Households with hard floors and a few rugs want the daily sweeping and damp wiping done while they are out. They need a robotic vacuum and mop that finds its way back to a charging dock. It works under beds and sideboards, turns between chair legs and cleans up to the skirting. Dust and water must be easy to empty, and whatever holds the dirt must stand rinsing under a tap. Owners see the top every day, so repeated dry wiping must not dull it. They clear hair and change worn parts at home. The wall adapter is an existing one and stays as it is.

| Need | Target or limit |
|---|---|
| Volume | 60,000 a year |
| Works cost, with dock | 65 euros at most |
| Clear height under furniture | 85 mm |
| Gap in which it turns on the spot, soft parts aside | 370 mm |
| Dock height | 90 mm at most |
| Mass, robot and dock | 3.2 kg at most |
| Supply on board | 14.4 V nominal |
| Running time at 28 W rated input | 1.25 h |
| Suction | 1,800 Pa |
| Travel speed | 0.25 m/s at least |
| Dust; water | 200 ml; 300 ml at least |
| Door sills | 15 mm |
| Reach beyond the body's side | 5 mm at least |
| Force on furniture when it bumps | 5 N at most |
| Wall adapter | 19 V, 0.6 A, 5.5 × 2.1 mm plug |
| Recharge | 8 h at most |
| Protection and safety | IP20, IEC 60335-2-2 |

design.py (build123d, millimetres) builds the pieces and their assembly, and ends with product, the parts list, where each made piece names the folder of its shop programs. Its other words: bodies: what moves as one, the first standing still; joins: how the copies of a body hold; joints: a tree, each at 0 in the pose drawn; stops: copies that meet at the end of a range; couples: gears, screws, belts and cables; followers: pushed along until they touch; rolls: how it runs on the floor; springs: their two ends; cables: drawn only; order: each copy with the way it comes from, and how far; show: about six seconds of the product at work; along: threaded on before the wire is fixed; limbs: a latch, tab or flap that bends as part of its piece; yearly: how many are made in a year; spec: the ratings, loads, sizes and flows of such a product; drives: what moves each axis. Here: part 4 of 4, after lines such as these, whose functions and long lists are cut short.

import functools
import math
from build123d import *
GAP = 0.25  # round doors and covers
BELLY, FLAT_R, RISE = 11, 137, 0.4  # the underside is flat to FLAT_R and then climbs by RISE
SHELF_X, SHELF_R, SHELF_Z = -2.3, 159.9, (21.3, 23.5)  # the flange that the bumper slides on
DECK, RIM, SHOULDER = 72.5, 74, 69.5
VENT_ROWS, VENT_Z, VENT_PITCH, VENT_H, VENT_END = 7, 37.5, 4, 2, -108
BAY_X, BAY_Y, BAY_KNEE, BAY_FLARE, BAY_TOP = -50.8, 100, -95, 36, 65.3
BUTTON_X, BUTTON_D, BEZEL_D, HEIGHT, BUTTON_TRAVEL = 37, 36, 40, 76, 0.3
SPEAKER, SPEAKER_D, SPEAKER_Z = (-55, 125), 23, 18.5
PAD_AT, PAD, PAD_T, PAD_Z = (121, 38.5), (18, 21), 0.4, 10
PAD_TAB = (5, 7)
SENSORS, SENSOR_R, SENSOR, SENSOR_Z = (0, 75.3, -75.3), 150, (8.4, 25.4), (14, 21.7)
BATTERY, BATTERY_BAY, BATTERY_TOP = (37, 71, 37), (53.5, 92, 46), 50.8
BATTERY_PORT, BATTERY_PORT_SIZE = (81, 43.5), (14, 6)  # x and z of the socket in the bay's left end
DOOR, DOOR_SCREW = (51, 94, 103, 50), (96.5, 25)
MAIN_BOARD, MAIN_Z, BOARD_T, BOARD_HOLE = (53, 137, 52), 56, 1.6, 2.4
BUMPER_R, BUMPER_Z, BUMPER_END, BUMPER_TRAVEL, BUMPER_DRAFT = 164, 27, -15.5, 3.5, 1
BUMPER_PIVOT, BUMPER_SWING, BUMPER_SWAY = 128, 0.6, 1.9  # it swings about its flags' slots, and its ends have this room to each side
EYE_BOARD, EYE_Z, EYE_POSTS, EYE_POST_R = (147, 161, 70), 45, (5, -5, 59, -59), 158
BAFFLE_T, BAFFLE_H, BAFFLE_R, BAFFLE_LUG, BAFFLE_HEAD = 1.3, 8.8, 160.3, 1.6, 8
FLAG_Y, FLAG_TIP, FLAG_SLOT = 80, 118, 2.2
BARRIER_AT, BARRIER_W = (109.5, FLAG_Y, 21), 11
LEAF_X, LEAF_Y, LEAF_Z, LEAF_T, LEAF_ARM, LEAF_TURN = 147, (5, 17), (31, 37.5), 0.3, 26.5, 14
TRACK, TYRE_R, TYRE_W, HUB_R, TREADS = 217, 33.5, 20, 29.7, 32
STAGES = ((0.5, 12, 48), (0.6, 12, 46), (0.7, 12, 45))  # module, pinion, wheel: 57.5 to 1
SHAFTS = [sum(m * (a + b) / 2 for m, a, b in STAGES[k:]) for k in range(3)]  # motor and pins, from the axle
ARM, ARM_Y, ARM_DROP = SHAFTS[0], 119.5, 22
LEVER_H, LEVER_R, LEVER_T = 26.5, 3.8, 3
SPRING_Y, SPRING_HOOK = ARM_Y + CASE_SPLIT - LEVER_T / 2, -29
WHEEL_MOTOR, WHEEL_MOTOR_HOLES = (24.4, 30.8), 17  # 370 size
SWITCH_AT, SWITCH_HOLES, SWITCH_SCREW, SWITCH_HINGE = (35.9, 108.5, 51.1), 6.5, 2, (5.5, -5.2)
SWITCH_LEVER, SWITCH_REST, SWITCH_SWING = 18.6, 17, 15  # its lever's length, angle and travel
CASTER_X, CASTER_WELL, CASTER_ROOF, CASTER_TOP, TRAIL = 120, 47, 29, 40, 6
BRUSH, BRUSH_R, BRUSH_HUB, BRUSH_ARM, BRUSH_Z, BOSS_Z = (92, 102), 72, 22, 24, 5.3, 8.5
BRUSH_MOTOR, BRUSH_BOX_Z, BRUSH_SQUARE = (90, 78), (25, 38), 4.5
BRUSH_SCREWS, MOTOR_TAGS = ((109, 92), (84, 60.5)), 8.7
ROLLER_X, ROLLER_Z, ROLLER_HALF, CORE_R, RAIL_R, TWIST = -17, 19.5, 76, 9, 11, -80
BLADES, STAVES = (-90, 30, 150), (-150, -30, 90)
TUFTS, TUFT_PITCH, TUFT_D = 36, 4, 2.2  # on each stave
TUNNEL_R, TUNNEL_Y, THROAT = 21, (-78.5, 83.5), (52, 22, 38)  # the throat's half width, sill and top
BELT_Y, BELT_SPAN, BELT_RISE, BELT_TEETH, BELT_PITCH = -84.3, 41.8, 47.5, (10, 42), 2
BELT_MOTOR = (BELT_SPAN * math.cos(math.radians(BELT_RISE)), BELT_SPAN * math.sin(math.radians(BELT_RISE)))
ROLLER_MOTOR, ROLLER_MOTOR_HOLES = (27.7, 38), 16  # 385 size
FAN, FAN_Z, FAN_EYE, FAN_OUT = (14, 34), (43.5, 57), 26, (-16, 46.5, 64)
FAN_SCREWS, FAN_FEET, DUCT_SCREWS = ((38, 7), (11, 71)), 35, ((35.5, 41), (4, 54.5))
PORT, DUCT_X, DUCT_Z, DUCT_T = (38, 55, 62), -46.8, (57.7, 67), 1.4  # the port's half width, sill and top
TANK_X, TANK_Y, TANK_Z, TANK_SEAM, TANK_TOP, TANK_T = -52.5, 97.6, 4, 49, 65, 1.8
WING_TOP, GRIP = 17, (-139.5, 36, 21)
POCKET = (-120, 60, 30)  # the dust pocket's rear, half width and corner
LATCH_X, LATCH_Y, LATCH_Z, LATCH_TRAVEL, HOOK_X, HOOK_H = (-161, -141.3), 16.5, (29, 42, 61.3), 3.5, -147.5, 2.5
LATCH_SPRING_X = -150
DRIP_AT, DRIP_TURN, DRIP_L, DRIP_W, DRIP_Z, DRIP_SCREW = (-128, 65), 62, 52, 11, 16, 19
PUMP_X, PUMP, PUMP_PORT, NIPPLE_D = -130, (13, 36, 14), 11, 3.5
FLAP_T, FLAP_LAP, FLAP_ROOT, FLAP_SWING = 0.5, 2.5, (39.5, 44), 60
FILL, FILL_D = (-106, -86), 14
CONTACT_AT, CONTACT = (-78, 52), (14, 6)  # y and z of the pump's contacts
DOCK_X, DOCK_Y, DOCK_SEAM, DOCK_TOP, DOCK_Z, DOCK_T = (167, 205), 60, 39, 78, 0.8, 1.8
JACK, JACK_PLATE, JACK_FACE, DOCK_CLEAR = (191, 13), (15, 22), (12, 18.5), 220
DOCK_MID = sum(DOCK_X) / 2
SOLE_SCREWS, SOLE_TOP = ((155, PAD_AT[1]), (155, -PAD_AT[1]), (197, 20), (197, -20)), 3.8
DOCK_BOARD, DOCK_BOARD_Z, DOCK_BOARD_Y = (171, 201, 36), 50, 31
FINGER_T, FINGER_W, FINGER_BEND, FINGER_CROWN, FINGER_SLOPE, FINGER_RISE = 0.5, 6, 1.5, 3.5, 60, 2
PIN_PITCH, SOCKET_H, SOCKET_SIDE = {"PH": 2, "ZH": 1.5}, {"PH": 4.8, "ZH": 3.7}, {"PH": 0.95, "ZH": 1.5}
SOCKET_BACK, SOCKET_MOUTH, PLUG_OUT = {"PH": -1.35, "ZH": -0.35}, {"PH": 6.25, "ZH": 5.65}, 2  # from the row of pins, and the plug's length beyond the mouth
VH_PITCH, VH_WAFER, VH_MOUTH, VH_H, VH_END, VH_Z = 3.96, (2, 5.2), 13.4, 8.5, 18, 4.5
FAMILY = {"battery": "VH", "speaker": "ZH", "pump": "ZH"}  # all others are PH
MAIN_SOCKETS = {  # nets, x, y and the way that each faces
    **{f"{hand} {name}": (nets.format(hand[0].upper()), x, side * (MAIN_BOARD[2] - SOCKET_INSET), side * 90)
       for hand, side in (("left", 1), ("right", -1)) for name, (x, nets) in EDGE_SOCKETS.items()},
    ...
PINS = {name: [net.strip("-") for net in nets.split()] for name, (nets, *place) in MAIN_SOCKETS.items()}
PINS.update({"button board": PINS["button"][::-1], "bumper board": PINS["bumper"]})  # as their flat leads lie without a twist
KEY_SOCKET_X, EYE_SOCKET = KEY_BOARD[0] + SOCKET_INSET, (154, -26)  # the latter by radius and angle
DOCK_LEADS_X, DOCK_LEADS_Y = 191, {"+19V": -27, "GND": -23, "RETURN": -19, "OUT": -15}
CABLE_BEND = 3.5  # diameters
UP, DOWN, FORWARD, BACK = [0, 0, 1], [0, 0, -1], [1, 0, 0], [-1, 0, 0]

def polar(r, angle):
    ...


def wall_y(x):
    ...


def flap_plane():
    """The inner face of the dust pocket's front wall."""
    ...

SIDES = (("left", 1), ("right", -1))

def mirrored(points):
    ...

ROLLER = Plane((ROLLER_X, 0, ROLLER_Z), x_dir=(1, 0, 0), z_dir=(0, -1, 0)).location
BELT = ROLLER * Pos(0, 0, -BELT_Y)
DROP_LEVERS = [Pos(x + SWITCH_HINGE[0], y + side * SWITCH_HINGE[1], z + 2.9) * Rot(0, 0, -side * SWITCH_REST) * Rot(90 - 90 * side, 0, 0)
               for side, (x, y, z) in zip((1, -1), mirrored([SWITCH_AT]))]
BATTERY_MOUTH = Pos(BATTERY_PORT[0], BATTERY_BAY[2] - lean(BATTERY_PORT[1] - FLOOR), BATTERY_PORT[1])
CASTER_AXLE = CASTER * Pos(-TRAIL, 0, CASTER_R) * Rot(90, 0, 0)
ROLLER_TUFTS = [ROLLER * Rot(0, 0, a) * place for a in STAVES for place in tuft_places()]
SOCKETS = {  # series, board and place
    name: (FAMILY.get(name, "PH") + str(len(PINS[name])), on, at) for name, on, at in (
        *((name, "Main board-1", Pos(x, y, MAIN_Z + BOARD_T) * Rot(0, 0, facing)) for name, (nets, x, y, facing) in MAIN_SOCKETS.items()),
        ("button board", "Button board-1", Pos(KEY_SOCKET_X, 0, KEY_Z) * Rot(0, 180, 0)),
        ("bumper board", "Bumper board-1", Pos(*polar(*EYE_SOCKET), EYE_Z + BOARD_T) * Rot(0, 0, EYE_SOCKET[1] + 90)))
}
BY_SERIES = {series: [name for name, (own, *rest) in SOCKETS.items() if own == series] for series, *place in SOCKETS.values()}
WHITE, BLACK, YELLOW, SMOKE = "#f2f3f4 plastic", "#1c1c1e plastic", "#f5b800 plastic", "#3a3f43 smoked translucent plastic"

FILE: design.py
MADE = {
    ("ABS", WHITE): ["Top cover", "Bumper", "Bezel", "Filter basket"],
    ("ABS", BLACK): ["Chassis", "Battery door", "Bumper frame", "Bumper strip", "Eye baffle", "Left gear case", "Right gear case",
                     "Left gear lid", "Right gear lid", "Wheel hub", "Left wheel cover", "Right wheel cover",
                     "Left wheel housing", "Right wheel housing", "Brush housing", "Belt case", "Belt lid", "Lip bar", "Dock base", "Dock sole"],
    ("ABS", YELLOW): ["Roller tube", "Roller stave", "Drive plug", "Idle plug", "Roller cap", "Brush guard"],
    ("ABS", "grey plastic"): ["Suction duct", "Suction lid", "Exhaust duct", "Exhaust lid"],
    ("ABS", SMOKE): ["Tank tub", "Tank cap", "Filter lid"],
    ("ABS", "#f29400 plastic"): ["Latch"],
    ("ABS", "#dfe8e2 plastic"): ["Drip cover"],
    ("PC", "#0c0c12 plastic"): ["Bumper window", "Dock cap"],  # black to the eye, clear to infrared
    ("PC", "#2a2a2c plastic"): ["Button"],
    ("acrylic", "clear"): ["Light pipe"],
    ("acetal (POM)", "white plastic"): ["Motor pinion", "Second gear", "Axle gear", "Motor pulley", "Roller pulley"],
    ("PA6", "ivory plastic"): ["First gear"],
    ("PA6", BLACK): ["Caster fork", "Caster roller"],
    ("TPE", YELLOW): ["Brush hub"],
    ("TPE", "black rubber"): ["Tyre"],
    ("rubber", "black rubber"): ["Bumper band", "Roller blade", "Scraper lip", "Inlet seal", "Port gasket", "Inlet flap"],
    ("silicone", "#2f9ec4 rubber"): ["Fill plug"],
    ("foam", "dark grey foam"): ["Blower gasket", "Inlet gasket", "Duct gasket", "Lid seal", "Basket gasket", "Drip gasket"],  # closed cells
    ("foam", "black foam"): ["Foam filter"],  # open cells
    ("fabric", "#a9d3ea fabric"): ["Mop pad"],
    ("cold-heading steel C10C", "zinc steel"): ["Axle", "Caster stem", "Caster pin"],
    ("sintered bronze", "bronze"): ["Axle bush"],
    ("stainless steel 304", "stainless steel"): ["Wheel spring", "Latch spring"],
    ("stainless spring steel 301", "stainless steel"): ["Left leaf", "Right leaf"],
    ("brass C260", "nickel"): ["Charging pad"],
    ("phosphor bronze", "nickel"): ["Dock contact"],
    ("FR4", "green"): ["Main board", "Button board", "Dock board"],
    ("FR4", "black"): ["Bumper board"],
}
STANDARD = {
    "TAPPING 2.2x6.5": ["Button board screw", "Main board screw", "Door screw", "Strip screw", "Leaf screw", "Barrier screw",
                        "Wheel cover screw", "Belt lid screw", "Lip screw", "Exhaust screw", "Dock board screw", "Dock cap screw", "Sole screw"],
    "TAPPING 2.2x9.5": ["Gear case screw", "Drip cover screw", "Bumper board screw"],
    "TAPPING 2x10": ["Switch screw"],
    "TAPPING 2.2x13": ["Belt case screw"],
    "TAPPING 2.9x9.5": ["Body screw", "Clamp screw", "Brush motor screw", "Housing screw", "Blower screw"],
    "ISO7045 M3x5": ["Wheel motor screw"], "ISO7045 M2.5x5": ["Roller motor screw"], "ISO7045 M2x4": ["Duct screw"],  # with a locking patch
    "ISO2338 2x14": ["Gear pin"], "DIN6799 3.2": ["Caster clip"], "FOOT 8x0.8": ["Dock foot"],
    "BEARING 683": ["Pulley bearing inner", "Pulley bearing outer"], "BEARING 684": ["Cap bearing inner", "Cap bearing outer"],
}


def bought(name, finish, material, grams, **more):
    return {"bought": name, "finish": finish, "material": material, "grams": grams, **more}


def tapped(d, pitch, points, z0, z1):
    return [{"male": False, "d": d, "pitch": pitch, "from": [x, y, z0], "to": [x, y, z1]} for x, y in points]


WHEEL_UNIT = "370 DC motor 12 V 3 W 5000 rpm with Hall encoder and knurled shaft"
ROLLER_UNIT = "385 DC motor 14.4 V 7 W 5500 rpm with knurled shaft"
FAN_UNIT = "brushless fan motor, 60 mm blower, 14.4 V 28 W 18000 rpm 1800 Pa with driver and brass inserts"
SWITCH_UNIT = "micro switch 12.8 x 5.8 with long hinge lever, 30 V 0.1 A"
pieces = {name: {"folder": name.lower().replace(" ", "_"), "material": material, "finish": finish} for (material, finish), names in MADE.items() for name in names}
pieces.update({name: {"bought": size} for size, names in STANDARD.items() for name in names})
pieces.update({
    "Glass": bought("toughened glass disc 308 x 2.5 with a ground channel, white on the back", "#eceeee paint", "glass", 457),
    "Key switch": bought("tactile switch 6 x 6 x 3.1, 1.6 N", BLACK, "PA6", 0.2),
    "Key plunger": bought("tactile switch 6 x 6 x 3.1, 1.6 N", "white plastic", "PA6", 0.05),
    "Battery": bought("lithium-ion battery 4S 18650 14.4 V 3200 mAh 10 A with protection board and thermistor", "blue plastic", "steel", 211),
    "Battery pad": bought("self-adhesive foam pad 24 x 50 x 1", "dark grey foam", "foam", 0.1),
    "Battery socket": bought("panel socket, 3 pins, 3.96 mm pitch, 10 A", "ivory plastic", "PA6", 0.8),
    "Battery plug": bought("keyed plug, 3 pins, 3.96 mm pitch, 10 A", "white plastic", "PA6", 0.6),
    "Floor sensor": bought("infrared floor sensor module 3.3 V", "#0c0c12 plastic", "PC", 3),
    "Speaker": bought("speaker 23 mm 8 ohm 1 W", "zinc steel", "steel", 6),
    "Light barrier": bought("slotted light barrier 3.3 V, 3 mm gap", BLACK, "PC", 1),
    "Drop switch": bought(SWITCH_UNIT, BLACK, "PA6", 0.6),
    "Drop lever": bought(SWITCH_UNIT, "stainless steel", "stainless steel 304", 0.1),
    "Wheel motor": bought(WHEEL_UNIT, "zinc steel", "steel", 40, threads=tapped(3, 0.5, mirrored([(0, WHEEL_MOTOR_HOLES / 2)]), 0, -4)),
    "Wheel rotor": bought(WHEEL_UNIT, "steel", "steel", 18),
    "Roller motor": bought(ROLLER_UNIT, "zinc steel", "steel", 52, threads=tapped(2.5, 0.45, mirrored([(0, ROLLER_MOTOR_HOLES / 2)]), 0, -4)),
    "Roller rotor": bought(ROLLER_UNIT, "steel", "steel", 28),
    **{f"{hand} brush {part}": bought(f"{hand.lower()} side brush gear motor 12 V 1.5 W, 50:1, 150 rpm", finish, "steel", grams)
       for hand in ("Left", "Right") for part, finish, grams in (("motor", "grey plastic", 44), ("shaft", "white plastic", 4))},
    "Blower": bought(FAN_UNIT, "grey plastic", "PC-ABS", 70, threads=tapped(2, 0.4, DUCT_SCREWS, DUCT_Z[0], FAN_Z[1] - 2.8)),
    "Impeller": bought(FAN_UNIT, "white plastic", "PC-ABS", 22),
    "Belt": bought("toothed belt 138-2GT-4", "black rubber", "rubber", 0.8),
    "Socket bearing inner": bought("sealed ball bearing 6700, 10 x 15 x 4", "steel", "steel", 0.7),
    "Socket bearing outer": bought("sealed ball bearing 6700, 10 x 15 x 4", "steel", "steel", 1.2),
    "Tuft": bought("nylon bristle tuft 2.6 x 60", "grey plastic", "PA6", 0.3, flexible=True),
    "Roller tuft": bought("nylon bristle tuft 2.3 x 14.5, cut from filament, with its wire staple", BLACK, "PA6", 0.05, flexible=True),
    "Exhaust tape": bought("self-adhesive closed-cell foam tape 3 x 2.3", "dark grey foam", "foam", 0.1),
    "Breather": bought("self-adhesive ePTFE vent membrane 8 mm, which passes air and holds water", "white fabric", "fabric", 0.02),
    "Pleated filter": bought("HEPA filter 88 x 44 x 10, non-woven, with foam edge", "white fabric", "fabric", 9),
    "Pump": bought("sealed micro diaphragm water pump 12 V 0.5 W, 3 ml/min, with check valves", "white plastic", "ABS", 14),
    "Hose": bought("silicone hose 3 x 5", "white rubber", "silicone", 1.2, tube=5),
    "Bay contacts": bought("spring contact connector, 2 pins, 1 A", BLACK, "PA6", 1),
    "Tank contacts": bought("sealed contact pad connector, 2 pins, 1 A", BLACK, "PA6", 1),
    "Hook tape": bought("self-adhesive hook tape 20 x 60", "white fabric", "fabric", 0.5),
    "Pad binding": bought("polyester binding tape 10 mm", "white fabric", "fabric", 3),
    **{f"Socket PH{pins}": bought(f"JST S{pins}B-PH-K socket, {pins} pins, 2 A", "ivory plastic", "PA6", 0.08 * pins) for pins in range(2, 8)},
    **{f"Plug PH{pins}": bought(f"JST PHR-{pins} plug with crimped contacts, 2 A", "white plastic", "PA6", 0.07 * pins) for pins in range(2, 8)},
    **{f"Socket ZH{pins}": bought(f"JST S{pins}B-ZR-SM4A-TF socket, {pins} pins, 1 A", "ivory plastic", "PA6", 0.06 * pins) for pins in (2, 3)},
    **{f"Plug ZH{pins}": bought(f"JST ZHR-{pins} plug with crimped contacts, 1 A", "white plastic", "PA6", 0.04 * pins) for pins in (2, 3)},
    "Socket VH3": bought("JST S3P-VH socket, 3 pins, 10 A", "ivory plastic", "PA6", 1.3),
    "Plug VH3": bought("JST VHR-3N plug with crimped contacts, 10 A", "white plastic", "PA6", 1.2),
    "Jack": bought("DC socket 5.5 x 2.1, 19 V 2 A, with slide-in plate", BLACK, "PA6", 3),
})
for name in ("Left leaf", "Right leaf", "Dock contact"):
    pieces[name]["flexible"] = True
pieces["Drip cover screw"].update(finish="stainless steel", material="stainless steel 304")  # it stands in the water


def each(name, last, first=1):
    return [f"{name}-{k}" for k in range(first, last + 1)]


def put(what, way=None, travel=90, **more):
    return {"put": [what] if isinstance(what, str) else what, **({"from": way, "travel": travel} if way else {}), **more}


def group(name, *steps):
    return {"group": name, "steps": list(steps)}


def hinge(name, on, at, axis, **more):
    return {"name": name, "type": "hinge", "on": on, "moves": name, "at": list(at), "axis": axis, **more}


def slide(name, on, at, axis, travel, **more):
    return {"name": name, "type": "slide", "on": on, "moves": name, "at": list(at), "axis": axis, "range": [0, travel], **more}


def at_socket(kind, *names):
    """The copies of "Socket" or "Plug" that have these uses."""
    return [f"{kind} {series}-{BY_SERIES[series].index(name) + 1}" for name in names for series in [SOCKETS[name][0]]]


bodies = {
    "chassis": ["Chassis-1"],
    "bumper": ["Bumper-1", "Bumper window-1", "Bumper band-1", "Bumper frame-1", "Bumper strip-1", "Bumper board-1", "Eye baffle-1", *each("Strip screw", 8),
               *each("Bumper board screw", 4), *at_socket("Socket", "bumper board"), *at_socket("Plug", "bumper board")],
    "button": ["Button-1", "Key plunger-1"],
    "caster": ["Caster fork-1", "Caster stem-1", "Caster clip-1", "Caster pin-1"],
    "caster roller": ["Caster roller-1"],
    "roller": ["Roller tube-1", "Drive plug-1", "Idle plug-1", *each("Roller blade", 3), *each("Roller stave", 3), *each("Roller tuft", len(ROLLER_TUFTS)),
               "Roller pulley-1", "Socket bearing inner-1", "Pulley bearing inner-1", "Cap bearing inner-1"],
    "roller rotor": ["Roller rotor-1", "Motor pulley-1"],
    "fan": ["Impeller-1"],
    "tank": ["Tank tub-1", "Tank cap-1", "Filter lid-1", "Filter basket-1", "Foam filter-1", "Pleated filter-1", "Fill plug-1",
             "Lid seal-1", "Basket gasket-1", "Inlet flap-1", "Breather-1", *each("Drip gasket", 2),
             "Latch spring-1", "Pump-1", *each("Hose", 2), *each("Drip cover", 2), *each("Drip cover screw", 4),
             "Tank contacts-1", *each("Hook tape", 4), "Mop pad-1", "Pad binding-1"],
    "latch": ["Latch-1"],
    "dock": ["Dock base-1", "Dock cap-1", "Dock sole-1", "Light pipe-1", "Dock board-1", "Jack-1", *each("Dock contact", 2),
             *each("Dock board screw", 2), *each("Dock cap screw", 2), *each("Sole screw", 4), *each("Dock foot", 4)],
}
joins = [
    ["Glass-1", "Top cover-1", "glue"], ["Bezel-1", "Top cover-1", "glue"], ["Key switch-1", "Button board-1", "solder"],
    ["Speaker-1", "Chassis-1", "glue"], ["Bay contacts-1", "Chassis-1", "glue"],
    *([copy, "Chassis-1", "glue"] for copy in (*each("Floor sensor", 3), *each("Charging pad", 2), "Battery pad-1", "Battery socket-1")),
    ["Battery plug-1", "Battery socket-1", "press"],
    ["Bumper window-1", "Bumper-1", "glue"], ["Bumper window-1", "Bumper frame-1", "glue"],
    ["Bumper band-1", "Bumper-1", "glue"], ["Bumper frame-1", "Bumper-1", "weld"],
    ["Caster stem-1", "Caster fork-1", "press"], ["Caster pin-1", "Caster fork-1", "snap"], ["Caster clip-1", "Caster stem-1", "snap"],
    ["Motor pulley-1", "Roller rotor-1", "press"], ["Socket bearing inner-1", "Roller pulley-1", "press"],
    ["Pulley bearing inner-1", "Roller pulley-1", "press"], ["Cap bearing inner-1", "Idle plug-1", "press"],
    ["Socket bearing outer-1", "Belt case-1", "press"], ["Pulley bearing outer-1", "Belt lid-1", "press"], ["Cap bearing outer-1", "Roller cap-1", "press"],
    *([copy, "Roller tube-1", "glue"] for copy in ("Drive plug-1", "Idle plug-1", *each("Roller stave", 3))),
    *([tuft, f"Roller stave-{k // TUFTS + 1}", "press"] for k, tuft in enumerate(each("Roller tuft", len(ROLLER_TUFTS)))),
    ["Brush guard-1", "Chassis-1", "snap"], ["Suction lid-1", "Suction duct-1", "weld"], ["Exhaust lid-1", "Exhaust duct-1", "weld"],
    ["Blower gasket-1", "Blower-1", "glue"], ["Exhaust tape-1", "Exhaust duct-1", "glue"],
    *([copy, "Chassis-1", "glue"] for copy in ("Inlet seal-1", "Inlet gasket-1", "Port gasket-1", "Duct gasket-1")),
    ["Tank cap-1", "Tank tub-1", "weld"], ["Lid seal-1", "Filter lid-1", "glue"], ["Lid seal-1", "Tank cap-1", "press"],
    ["Basket gasket-1", "Filter basket-1", "glue"], ["Filter basket-1", "Tank cap-1", "snap"], ["Inlet flap-1", "Tank tub-1", "glue"], ["Breather-1", "Tank cap-1", "glue"],
    ["Fill plug-1", "Tank cap-1", "press"], ["Tank contacts-1", "Tank cap-1", "glue"], ["Pump-1", "Tank tub-1", "glue"],
    *([f"Hose-{k}", other, "press"] for k in (1, 2) for other in ("Pump-1", f"Drip cover-{k}")),
    *([tape, "Tank tub-1", "glue"] for tape in each("Hook tape", 4)), ["Pad binding-1", "Mop pad-1", "sew"],
    *(["Mop pad-1", tape, "sew"] for tape in each("Hook tape", 4)),
    *([*at_socket("Socket", name), on, "solder"] for name, (series, on, at) in SOCKETS.items()),
    *([*at_socket("Plug", name), *at_socket("Socket", name), "press"] for name in SOCKETS),
    ["Light pipe-1", "Dock cap-1", "glue"], *([foot, "Dock sole-1", "glue"] for foot in each("Dock foot", 4)),
]
joints = [
    {"name": "bumper", "type": "turn-slide", "on": "chassis", "moves": "bumper", "at": [BUMPER_PIVOT, 0, SHELF_Z[1]], "axis": BACK, "about": UP,
     "range": {"slide": [0, BUMPER_TRAVEL], "turn": [-BUMPER_SWING, BUMPER_SWING]}, "after": {"bumper.slide": BUMPER_TRAVEL / 2}},  # the struck side trips its barrier alone
    slide("button", "chassis", (BUTTON_X, 0, DECK), DOWN, BUTTON_TRAVEL, holds_by=["Key plunger-1", "Key switch-1"]),
    hinge("caster", "chassis", (CASTER_X, 0, CASTER_ROOF), UP),
    hinge("caster roller", "caster", CASTER_AXLE.position, [0, 1, 0]),
    hinge("roller", "chassis", ROLLER.position, [0, 1, 0]),
    hinge("roller rotor", "chassis", (BELT * Pos(*BELT_MOTOR)).position, [0, 1, 0]),
    hinge("fan", "chassis", (*FAN, FAN_Z[0]), UP),
    slide("tank", "chassis", (BAY_KNEE, 0, TANK_SEAM), BACK, 120, comes_out=True, after={"latch": LATCH_TRAVEL}),
    slide("latch", "tank", (LATCH_SPRING_X, 0, LATCH_Z[1]), DOWN, LATCH_TRAVEL),
    slide("dock", "chassis", (DOCK_MID, 0, 0), FORWARD, DOCK_CLEAR, loose=True),
]
stops = [
    *({"joint": "bumper.slide", "at": at, "between": ["Bumper strip-1", "Chassis-1"]} for at in (0, BUMPER_TRAVEL)),
    {"joint": "button", "at": BUTTON_TRAVEL, "between": ["Button-1", "Button board-1"]},
    {"joint": "latch", "at": 0, "between": ["Latch-1", "Tank cap-1"]}, {"joint": "latch", "at": LATCH_TRAVEL, "between": ["Latch-1", "Tank tub-1"]},
]
limbs = [{"name": "flap", "of": "Inlet flap-1", "box": [[TANK_X - 5, -POCKET[1], TANK_Z], [TANK_X, POCKET[1], FLAP_ROOT[0]]],
          "at": list(flap_plane().from_local_coords((0, FLAP_ROOT[0], FLAP_T / 2))), "axis": [0, 1, 0], "range": [0, FLAP_SWING]}]
couples = [{"follows": "roller rotor", "drive": "roller", "between": ["Motor pulley-1", "Roller pulley-1"], "belt": "Belt-1"}]
springs = [{"copy": "Latch spring-1", "from": ["tank", [LATCH_SPRING_X, 0, GRIP[2] + 2]], "to": ["latch", [LATCH_SPRING_X, 0, LATCH_Z[1]]]}]
drives = [
    {"joint": "roller", "by": ["Roller motor-1", "Roller rotor-1"], "rated": 0.045, "peak": 0.19, "speed": 7800},
    {"joint": "fan", "by": ["Blower-1", "Impeller-1"], "rated": 0.01, "peak": 0.02, "speed": 108000},
]
followers, modules = [], []
for k, (hand, side) in enumerate(SIDES, 1):
    Hand, out, back = hand.title(), [0, side, 0], [0, -side, 0]
    case, lid, clamp = (f"{Hand} {name}-1" for name in ("gear case", "gear lid", "wheel housing"))
    pins, bushes, bolts = (each(name, 2 * k, 2 * k - 1) for name in ("Gear pin", "Axle bush", "Wheel motor screw"))
    screws, tufts = (each(name, 3 * k, 3 * k - 2) for name in ("Gear case screw", "Tuft"))
    arm, wheel, second, first, rotor, brush, lever = (f"{hand} {name}" for name in ("arm", "wheel", "second gear", "first gear", "rotor", "brush", "lever"))
    bodies.update({arm: [case, lid, f"Wheel motor-{k}", *pins, *bushes, *bolts, *screws],
                   wheel: [f"Tyre-{k}", f"Wheel hub-{k}", f"Axle-{k}", f"Axle gear-{k}"], second: [f"Second gear-{k}"], first: [f"First gear-{k}"],
                   rotor: [f"Wheel rotor-{k}", f"Motor pinion-{k}"], brush: [f"{Hand} brush shaft-1", f"Brush hub-{k}", *tufts], lever: [f"Drop lever-{k}"]})
    joins += [*([copy, case, "press"] for copy in (*pins, *bushes)), *([pin, lid, "press"] for pin in pins),
              [f"Motor pinion-{k}", f"Wheel rotor-{k}", "press"], [f"Axle gear-{k}", f"Axle-{k}", "press"], [f"Wheel hub-{k}", f"Axle-{k}", "press"],
              [f"Tyre-{k}", f"Wheel hub-{k}", "overmould"], [f"Brush hub-{k}", f"{Hand} brush shaft-1", "press"],
              *([f"Brush hub-{k}", tuft, "overmould"] for tuft in tufts)]
    joints += [hinge(arm, "chassis", (ARM, side * TRACK / 2, TYRE_R), [0, -1, 0], range=[0, ARM_DROP], lifted=True),
               hinge(wheel, arm, (0, side * ARM_Y, TYRE_R), [0, 1, 0]),
               *(hinge(name, arm, (x, side * ARM_Y, TYRE_R), [0, 1, 0]) for name, x in zip((rotor, first, second), SHAFTS)),
               hinge(brush, "chassis", (BRUSH[0], side * BRUSH[1], BRUSH_BOX_Z[0]), [0, 0, -side]),
               hinge(lever, "chassis", DROP_LEVERS[k - 1].position, [0, 0, side], range=[0, SWITCH_SWING])]
    followers += [{"joint": lever, "between": [f"Drop lever-{k}", case], "toward": -1}]
    stops += [{"joint": arm, "at": 0, "between": [case, clamp]}, {"joint": arm, "at": ARM_DROP, "between": [case, "Chassis-1"]}]
    train = [(rotor, f"Motor pinion-{k}"), (first, f"First gear-{k}"), (second, f"Second gear-{k}"), (wheel, f"Axle gear-{k}")]
    couples += [{"follows": fast[0], "drive": slow[0], "ratio": -teeth / leaves, "between": [fast[1], slow[1]]}
                for fast, slow, (_, leaves, teeth) in reversed([*zip(train, train[1:], STAGES)])]
    springs += [{"copy": f"Wheel spring-{k}", "from": ["chassis", [SPRING_HOOK, side * SPRING_Y, TYRE_R + LEVER_H]],
                 "to": [arm, [ARM - LEVER_R, side * SPRING_Y, TYRE_R + LEVER_H]]},
                {"copy": f"{Hand} leaf-1", "from": ["chassis", [LEAF_X, side * LEAF_Y[0], sum(LEAF_Z) / 2]],
                 "to": ["bumper", [LEAF_X + polar(LEAF_ARM, 90 - LEAF_TURN)[0], side * (LEAF_Y[1] + 1 + polar(LEAF_ARM, 90 - LEAF_TURN)[1]), sum(LEAF_Z) / 2]]}]
    drives += [{"joint": wheel, "by": [f"Wheel motor-{k}", f"Wheel rotor-{k}"], "rated": 0.15, "peak": 0.5, "speed": 480},
               {"joint": brush, "by": [f"{Hand} brush motor-1", f"{Hand} brush shaft-1"], "rated": 0.03, "peak": 0.1, "speed": 900}]
    modules += [
        group(f"{hand} axle", put(f"Axle-{k}"), put(f"Axle gear-{k}", back)),
        group(f"{hand} tyre", put(f"Wheel hub-{k}"), put(f"Tyre-{k}", in_place="poured")),  # injected round the hub
        group(f"{hand} module", put(case), put(bushes[0], back), put(bushes[1], out), put(pins, out),
              put([f"Wheel motor-{k}", f"Wheel rotor-{k}"], back), put(bolts, out), put(f"Motor pinion-{k}", out),
              put(f"First gear-{k}", out), put(f"Second gear-{k}", out), put(f"@{hand} axle", out),
              put(f"@{hand} tyre", back), put(lid, out), put(screws, out)),  # the wheel is pressed on against the axle's head, before the lid hides that
        group(f"{hand} brush", put(f"Brush hub-{k}"), put(tufts, in_place="poured")),  # the hub is injected round the tufts
    ]

LEFT, RIGHT = [0, 1, 0], [0, -1, 0]
order = [
    *modules,
    group("caster roller", put("Caster roller-1"), put("Caster pin-1", LEFT)),
    group("caster", put("Caster fork-1"), put("Caster stem-1", UP), put("@caster roller", DOWN)),
    group("belt lid", put("Belt lid-1"), put(["Pulley bearing inner-1", "Pulley bearing outer-1"], LEFT)),
    group("belt drive", put("Belt case-1"), put(["Socket bearing inner-1", "Socket bearing outer-1"], RIGHT),
          put(["Roller motor-1", "Roller rotor-1"], LEFT), put(each("Roller motor screw", 2), RIGHT),
          put("Roller pulley-1", RIGHT), put("Belt-1", RIGHT), put("Motor pulley-1", RIGHT), put("@belt lid", RIGHT), put("Belt lid screw-1", RIGHT)),
    group("housing", put("Brush housing-1"), put("@belt drive", RIGHT), put(each("Belt case screw", 2), RIGHT)),
    group("suction duct", put("Suction duct-1"), put("Suction lid-1", UP)),
    group("exhaust duct", put("Exhaust duct-1"), put("Exhaust lid-1", UP), put("Exhaust tape-1", LEFT)),
    group("button board", put("Button board-1"), put(["Key switch-1", "Key plunger-1"], UP),
          put(at_socket("Socket", "button board"), DOWN), put(at_socket("Plug", "button board"), BACK)),
    group("bumper board", put("Bumper board-1"), put(at_socket("Socket", "bumper board"), UP),
          put(at_socket("Plug", "bumper board"), path=[[*polar(6, EYE_SOCKET[1] + 90), 0], [0, 0, 30]])),
    group("main board", put("Main board-1"), put(at_socket("Socket", *MAIN_SOCKETS), UP)),
    group("top", put("Top cover-1"), put("Bezel-1", UP), put("Glass-1", UP), put("Button-1", DOWN),
          put("@button board", DOWN), put(each("Button board screw", 4), DOWN)),
    group("bumper frame", put("Bumper frame-1"), put("@bumper board", UP), put("Eye baffle-1", UP), put(each("Bumper board screw", 4), UP)),
    group("bumper", put("Bumper-1"), put("Bumper window-1", FORWARD, 180), put("Bumper band-1", FORWARD, 180), put("@bumper frame", DOWN)),
    group("roller cap", put("Roller cap-1"), put(["Cap bearing inner-1", "Cap bearing outer-1"], RIGHT)),

    group("roller", put("Roller tube-1"),
          *(put(f"{name}-{k}", [polar(1, a)[0], 0, polar(1, a)[1]], 40) for name,
            rows in (("Roller blade", BLADES), ("Roller stave", STAVES)) for k, a in enumerate(rows, 1)),
          put("Drive plug-1", RIGHT), put("Idle plug-1", LEFT),
          *(put(f"Roller tuft-{k}", list(Plane(at).z_dir), 16) for k, at in enumerate(ROLLER_TUFTS, 1)), put("@roller cap", LEFT)),
    group("guard", put("Brush guard-1"), put("Scraper lip-1", UP), put("Lip bar-1", UP), put(each("Lip screw", 4), DOWN)),
    group("pad", put("Mop pad-1"), put("Pad binding-1", in_place="wound")),  # folded round the edge and sewn
    group("tank cap", put("Tank cap-1"), put("Tank contacts-1", FORWARD), put("Breather-1", DOWN)),
    group("basket", put("Filter basket-1"), put("Basket gasket-1", DOWN), put("Foam filter-1", UP), put("Pleated filter-1", UP)),
    group("filter lid", put("Filter lid-1"), put("Lid seal-1", DOWN)),
    group("tank", put("Tank tub-1"), put("Inlet flap-1", path=[[-5, 0, 0], [0, 0, 60]]),
          put("Pump-1", UP), put(each("Drip gasket", 2), UP), put(each("Drip cover", 2), UP), put(each("Drip cover screw", 4), UP),
          put(each("Hose", 2), UP), put("Latch spring-1", UP), put("Latch-1", UP), put("@tank cap", UP),
          put("@basket", UP), put("@filter lid", UP), put("Fill plug-1", UP), put(each("Hook tape", 4), DOWN), put("@pad", DOWN)),
    group("dock cap", put("Dock cap-1"), put("Light pipe-1", UP)),
    group("dock", put("Dock base-1"), put("Dock board-1", UP), put(each("Dock board screw", 2), UP), put("@dock cap", UP),
          put(each("Dock cap screw", 2), DOWN), put("Jack-1", DOWN), put(each("Dock contact", 2), DOWN),
          put("Dock sole-1", DOWN), put(each("Sole screw", 4), DOWN), put(each("Dock foot", 4), DOWN)),
    group("body", put("Chassis-1"), put(each("Charging pad", 2), DOWN), put(each("Floor sensor", 3), DOWN),
          put("Speaker-1", UP), put(["Inlet seal-1", "Port gasket-1"], BACK, 130),
          put(["Inlet gasket-1", "Duct gasket-1"], path=[[5, 0, 0], [0, 0, 70]]), put("Battery socket-1", UP), put("Battery pad-1", DOWN),
          put("@caster", DOWN), put("Caster clip-1", path=[[-8, 0, 0], [0, 0, 60]]),
          put(["Left wheel cover-1", "Right wheel cover-1"], DOWN), put(each("Wheel cover screw", 6), DOWN),
          put("@housing", UP), put(each("Housing screw", 4), UP), put("Bay contacts-1", path=[[8, 0, 0], [0, 0, 60]]), put("@left module", UP),
          put("@right module", UP), put(["Left wheel housing-1", "Right wheel housing-1"], UP), put(each("Clamp screw", 4), UP),
          *(put([f"Drop switch-{k}", f"Drop lever-{k}"], UP) for k in (1, 2)), put(each("Switch screw", 4), UP), put(each("Wheel spring", 2), UP),
          put(["Left brush motor-1", "Left brush shaft-1"], UP), put(["Right brush motor-1", "Right brush shaft-1"], UP), put(each("Brush motor screw", 4), UP),
          put(each("Light barrier", 2), UP), put(each("Barrier screw", 2), UP), put(["Left leaf-1", "Right leaf-1"], UP), put(each("Leaf screw", 2), UP),
          put(["Blower-1", "Impeller-1"], UP), put(each("Blower screw", 2), UP), put("Blower gasket-1", UP),
          put("@exhaust duct", UP), put("Exhaust screw-1", UP), put("@suction duct", UP), put(each("Duct screw", 2), UP),
          put("@main board", UP), put(each("Main board screw", 4), UP),
          *(put(at_socket("Plug", *(name for name, at in MAIN_SOCKETS.items() if at[3] == facing)), path=[[*polar(9, facing), 0], [0, 0, 30]])
            for facing in (0, 90, 180, -90)),
          put("@top", UP), put(each("Body screw", 8), DOWN),
          put("@bumper", FORWARD, 200), put("Bumper strip-1", DOWN), put(each("Strip screw", 8), DOWN),
          put("Battery plug-1", path=[[0, -8, 0], [0, 0, -60]]), put("Battery-1", DOWN),
          put("Battery door-1", turn={"at": [DOOR[0] + GAP, 0, BELLY], "axis": LEFT, "angle": 15}, path=[[4.8, 0, -1.3], [0, 0, -60]]), put(each("Door screw", 2), DOWN),
          put("@roller", path=[[0, 5.3, 0], [0, 0, -60]]), put("@left brush", DOWN), put("@right brush", DOWN),
          put("@guard", DOWN)),  # it is hooked in at the front and swung up until its latches catch
    put("@tank"), put("@body", FORWARD, 130, aside={"Latch-1": [0, 0, -LATCH_TRAVEL]}), put("@dock", DOWN),
]


def leads(d, colours, corners, on="chassis", to=None, moving=1):
    """Wires side by side, one of each colour from the right, in straight runs between rounded corners. With `to`, the last runs move with that body."""
    points, colours = [Vector(corner) for corner in corners], colours.split()
    ways, half = [(b - a).normalized() for a, b in zip(points, points[1:])], (len(colours) - 1) / 2
    beside = Vector(UP).cross(ways[0]).normalized()
    through = [(points[0], ways[0], beside)]
    for corner, a, b in zip(points[1:], ways, ways[1:]):
        bend = Axis((0, 0, 0), a.cross(b))
        reach = max((CABLE_BEND + half * beside.cross(bend.direction).length) * d * math.tan(math.radians(a.get_angle(b)) / 2), d)
        through += [(corner - a * reach, a, beside)]
        beside = beside.rotate(bend, a.get_angle(b))
        through += [(corner + b * reach, b, beside)]
    through += [(points[-1], ways[-1], beside)]
    carriers = [on] * (len(through) - 2 * moving) + [to or on] * 2 * moving
    return [{"d": d, "finish": f"{colour} plastic",
             "through": [[body, [round(v, 2) for v in at + side * (k - half) * d], [round(v, 3) for v in way]] for body, (at, way, side) in zip(carriers, through)]}
            for k, colour in enumerate(colours)]


def leaving(name, run, net=None):
    """Where a lead leaves that plug, in its middle or at the pin of that net, and the corner so far in front of it."""
    family = FAMILY.get(name, "PH")
    pitch, end, z = (VH_PITCH, VH_END, VH_Z) if family == "VH" else (PIN_PITCH[family], SOCKET_MOUTH[family] + PLUG_OUT, SOCKET_H[family] / 2)
    y = (PINS[name].index(net) - (len(PINS[name]) - 1) / 2) * pitch if net else 0
    return [tuple((SOCKETS[name][2] * Pos(end + x, y, z)).position) for x in (0, run)]


def side_leads(hand, side):
    """The harness of one flank."""
    flank = lambda *corners: [(x, side * y, z) for x, y, z in corners]
    tail, eye, level = ARM_Y - WHEEL_MOTOR[1] - 8, polar(SENSOR_R - 2.5, SENSORS[1]), MAIN_Z + BOARD_T + SOCKET_H["PH"] / 2
    wheel, brush = f"{hand} wheel", f"{hand} brush"
    runs = [
        # five wires to the motor: the encoder's ground, signal and supply, and the bridge's two outputs
        leads(1.1, "black white red blue brown",
              [*leaving(wheel, 10, "+3V3"), *flank((ARM + 3, 67, 46), (ARM + 9.3, 67, TYRE_R), (ARM + 9.3, tail, TYRE_R))], to=f"{hand} arm"),
        *(leads(1, "yellow", [*leaving(wheel, run, net), *flank(*((SWITCH_AT[0] - 4, SWITCH_AT[1] + y, z) for z in (level + 2, SWITCH_AT[2] + 3.4)))])
          for net, run, y in zip(PINS[wheel][:2][::-side], (20, 24), (-5.08, 0))),
        leads(0.7, "red yellow white black", [*leaving(f"{hand} floor", 66), *flank((66, 130, level), (*eye, level), (*eye, SENSOR_Z[1]))]),
        *(leads(1.1, "red" if net == "VBAT" else "black",
                [*leaving(brush, run, net), *flank((BRUSH_MOTOR[0] + x, 70, level), (BRUSH_MOTOR[0] + x, BRUSH_MOTOR[1] - 0.25, level))])
          for net, run, x in zip(PINS[brush][::-side], (13, 15), (-MOTOR_TAGS, MOTOR_TAGS))),
        leads(0.7, "red yellow white black",
              [*leaving(f"{hand} barrier", 16), *flank((BARRIER_AT[0] + 7, FLAG_Y - 3.5, 46), (BARRIER_AT[0] + 7, FLAG_Y - 3.5, BARRIER_AT[2] + 13))]),
    ]
    return [wire for run in runs for wire in run]


ROLLER_TAGS = [(BELT * Pos(*BELT_MOTOR) * Rot(0, 0, BELT_RISE) * Pos(0, way * (ROLLER_MOTOR[0] / 2 - 3.5), -ROLLER_MOTOR[1] - 3.5)).position for way in (1, -1)]
PAD_TABS = [(PAD_AT[0], -y, PAD_Z - PAD_T + PAD_TAB[1]) for y in (PAD_AT[1] + (PAD[1] - PAD_T) / 2, -PAD_AT[1] + (PAD[1] - PAD_T) / 2)]

EYE_LEAD_Z = EYE_Z + BOARD_T + BAFFLE_H + 3.8
EYE_LEAD = [*((*leaving("bumper board", run)[1][:2], EYE_LEAD_Z) for run in (-9, 5)), *leaving("bumper board", 5)[::-1]]

# Rails
#   dock     19 V, 0.6 A from the wall adapter: jack, dock board (fuse, beacon), left contact and pad (plus), "charge" plug, charger U8; back by the right pad
#            U8 runs from the dock alone, so it wakes a flat pack: 0.5 A, then 16.8 V, 0.55 A at most from the adapter. U2 ends it on taper or heat
#   PACK     14.4 V: battery (10 A protection and thermistor inside), 10 A plugs in its bay and on the board, the 10 A fuse F1
#   VBAT     PACK behind the main switch Q8, which the button or the dock turns on and U2 holds, and behind the motor cut-out Q9. Off, the robot draws microamperes
#            21 W at low suction, 28 W as rated, and 46 W (3.2 A, 60 minutes) with every motor at its full rating
#            7.5 A at the peak: blower 2, roller 2, wheels 2 x 1.2, side brushes 2 x 0.45, pump and logic 0.2
#   +3V3     3.3 V, 0.5 A from the converter U1, which is fed between Q8 and Q9, for processor U2, radio U3, gyroscope U4, amplifier U7, sensors and the two small boards
# Loads, each on the plug of its name. Charging pads (PH3), blower (PH5), speaker (ZH2) and pump (ZH3) have plugs that fit no other socket
#   wheel motors     H-bridges U5 and U6 (3.6 A, limited to 1.2); the same plug has the Hall encoder and the drop switch, each with its ground
#   roller motor     MOSFET Q3 (5 A; 2 A at stall); side brush motors Q4 and Q5. Each has a shunt, by which U2 stops it when it jams
#   pump             Q6 in the plus lead, behind the resettable fuse F2, by the bay's contacts. They are dead until U2 has felt the pump's winding
#                    on TANK, and without the tank neither roller nor blower starts
#   blower           VBAT, 2 A at most, to its own driver, with a speed input and a tacho output
#   floor sensors and the bumper's light barriers    inputs of U2, their lamps switched by Q7
#   bumper board     serial link to U2; button board: key and three lamps; speaker: U7
# There are no brakes. The top button, a dropped wheel or a floor sensor stops all drivers through U2.
# The drop switches are closed while the wheels are up. If either opens, or its lead breaks, a logic gate turns Q9 off without U2.
runs = [
    side_leads("left", 1), side_leads("right", -1),
    leads(1.5, "red white black", [*leaving("battery", 6), (BATTERY_PORT[0], 62.6, BATTERY_PORT[1]), (BATTERY_MOUTH * Pos(0, 8)).position]),
    leads(1.5, "red white black",  # the battery's own lead, long enough for it to come out of the bay before it is unplugged
          [(BATTERY_MOUTH * Pos(0, -2.5)).position, (BATTERY_PORT[0], 37.6, BATTERY_PORT[1]), (BATTERY_PORT[0], 37.6, 21),
           (63, 42, 21), (63, 42, 36), (63, BATTERY[1] / 2, 36)]),
    leads(1.2, "black", [*leaving("charge", 5.5, "GND"), (96, -55, 40), (*PAD_TABS[0][:2], 30), PAD_TABS[0]]),
    leads(1.2, "red", [*leaving("charge", 9, "DOCK"), (103, -58, 44), (103, 24, 40), (*PAD_TABS[1][:2], 36), PAD_TABS[1]]),
    leads(1, "red black", [*leaving("speaker", 6), (45.5, 66, 60), (18, 92, 48), (-38, 92, 36), (-44, 110, 32),
                           (SPEAKER[0] + 4, SPEAKER[1] - 8, 32), (SPEAKER[0] + 4, SPEAKER[1] - 8, SPEAKER_Z + 3.35)]),
    leads(1.2, "red black blue yellow", [*leaving("blower", 8), (43.5, 22, 40), (FAN[0] + 12.3, FAN[1] - 2, 40)]),
    leads(0.9, "red white white white white black", [*leaving("button", 9), (42.5, 0, 46), (10, 0, 46), *leaving("button board", 8.5)[::-1]]),
    *(leads(1.3, colour, [*leaving("roller", run, net), (tag.X, -28, tag.Z), tag])
      for colour, net, run, tag in zip(("red", "black"), PINS["roller"], (30, 12), ROLLER_TAGS)),
    leads(1, "blue black", [*leaving("pump", 10), (8, -34, 65), (-14, -50, 58), (-26, CONTACT_AT[0], CONTACT_AT[1]), (BAY_X + 4.5, *CONTACT_AT)]),
    leads(1.2, "blue black", [(TANK_X - 5, *CONTACT_AT), (-108, *CONTACT_AT), (PUMP_X, -45, 47), (PUMP_X, 0, 47), (PUMP_X, 0, TANK_Z + 2 + PUMP[2])], on="tank"),
    leads(0.7, "red yellow white black", [*leaving("front floor", 7), (141, 0, 53), (141, 0, 41), (SENSOR_R - 2.5, 0, 32), (SENSOR_R - 2.5, 0, SENSOR_Z[1])]),
    leads(0.7, "red yellow white black",  # over the baffle, with a loop, so that the bumper comes off
          [*leaving("bumper", 7), (139, -45, 60), (129, -58, 60), (128.5, -74, EYE_LEAD_Z), *EYE_LEAD], to="bumper", moving=4),
    *(leads(1.2, colour, [(JACK[0] + x, 14 - DOCK_Y, JACK[1]), (JACK[0] + x, y - 6, JACK[1]), (DOCK_LEADS_X, y, 28), (DOCK_LEADS_X, y, DOCK_BOARD_Z)], on="dock")
      for colour, x, y in (("red", 2, DOCK_LEADS_Y["+19V"]), ("black", -2, DOCK_LEADS_Y["GND"]))),
    *(leads(1.2, colour, [(x + 3.6, y, SOLE_TOP + FINGER_T + 0.6), (174, y, SOLE_TOP + FINGER_T + 0.6), (DOCK_LEADS_X, to, 28), (DOCK_LEADS_X, to, DOCK_BOARD_Z)],
            on="dock")
      for colour, (x, y), to in zip(("red", "black"), SOLE_SCREWS, (DOCK_LEADS_Y["OUT"], DOCK_LEADS_Y["RETURN"]))),
]
cables = [wire for run in runs for wire in run]

product = {
    "name": "Robot vacuum and mop with charging dock",
    "yearly": 60000,
    "pieces": pieces, "bodies": bodies, "joins": joins, "joints": joints, "stops": stops, "couples": couples,
    "followers": followers, "limbs": limbs, "springs": springs, "drives": drives, "cables": cables, "order": order,
    "rolls": {"along": FORWARD, "wheels": [["left wheel", "Tyre-1"], ["right wheel", "Tyre-2"], ["caster roller", "Caster roller-1"]]},
    "show": [
        {"move": {"button": BUTTON_TRAVEL}, "seconds": 0.3},
        {"move": {"button": 0, "roll": -DOCK_CLEAR, "dock": DOCK_CLEAR, "caster": 180}, "seconds": 1.5},
        {"move": {"caster": 360}, "seconds": 0.4},
        {"move": {"roll": -60, "dock": 60, "roller": 2160, "left brush": 1080, "right brush": 1080, "fan": 7200, "flap": FLAP_SWING}, "seconds": 3, "steady": True},
        {"move": {"bumper.slide": BUMPER_TRAVEL / 2, "bumper.turn": BUMPER_SWING}, "seconds": 0.3},
        {"move": {"bumper.slide": BUMPER_TRAVEL, "bumper.turn": 0}, "seconds": 0.3},
        {"move": {"bumper.slide": 0, "flap": 0}, "seconds": 0.3},
    ],
    "spec": {
        "grams": 2830,
        "size": [None, None, DOCK_TOP], "volts": 14.4, "ip": 20,
        "watts": 28, "run_hours": 1.25,
        "flows": [{"of": "air", "bar": 0.018, "in": [ROLLER_X - TUNNEL_R + 1, 0, THROAT[1] + 2], "out": [-67, wall_y(-67) - 1.5, VENT_Z + 2 * VENT_PITCH],
                   "open": {"flap": FLAP_SWING}},
                  {"of": "water", "bar": 0.005, "in": [*FILL, TANK_TOP - 5], "out": [*DRIP_AT, TANK_Z + 1]}],
    },
}
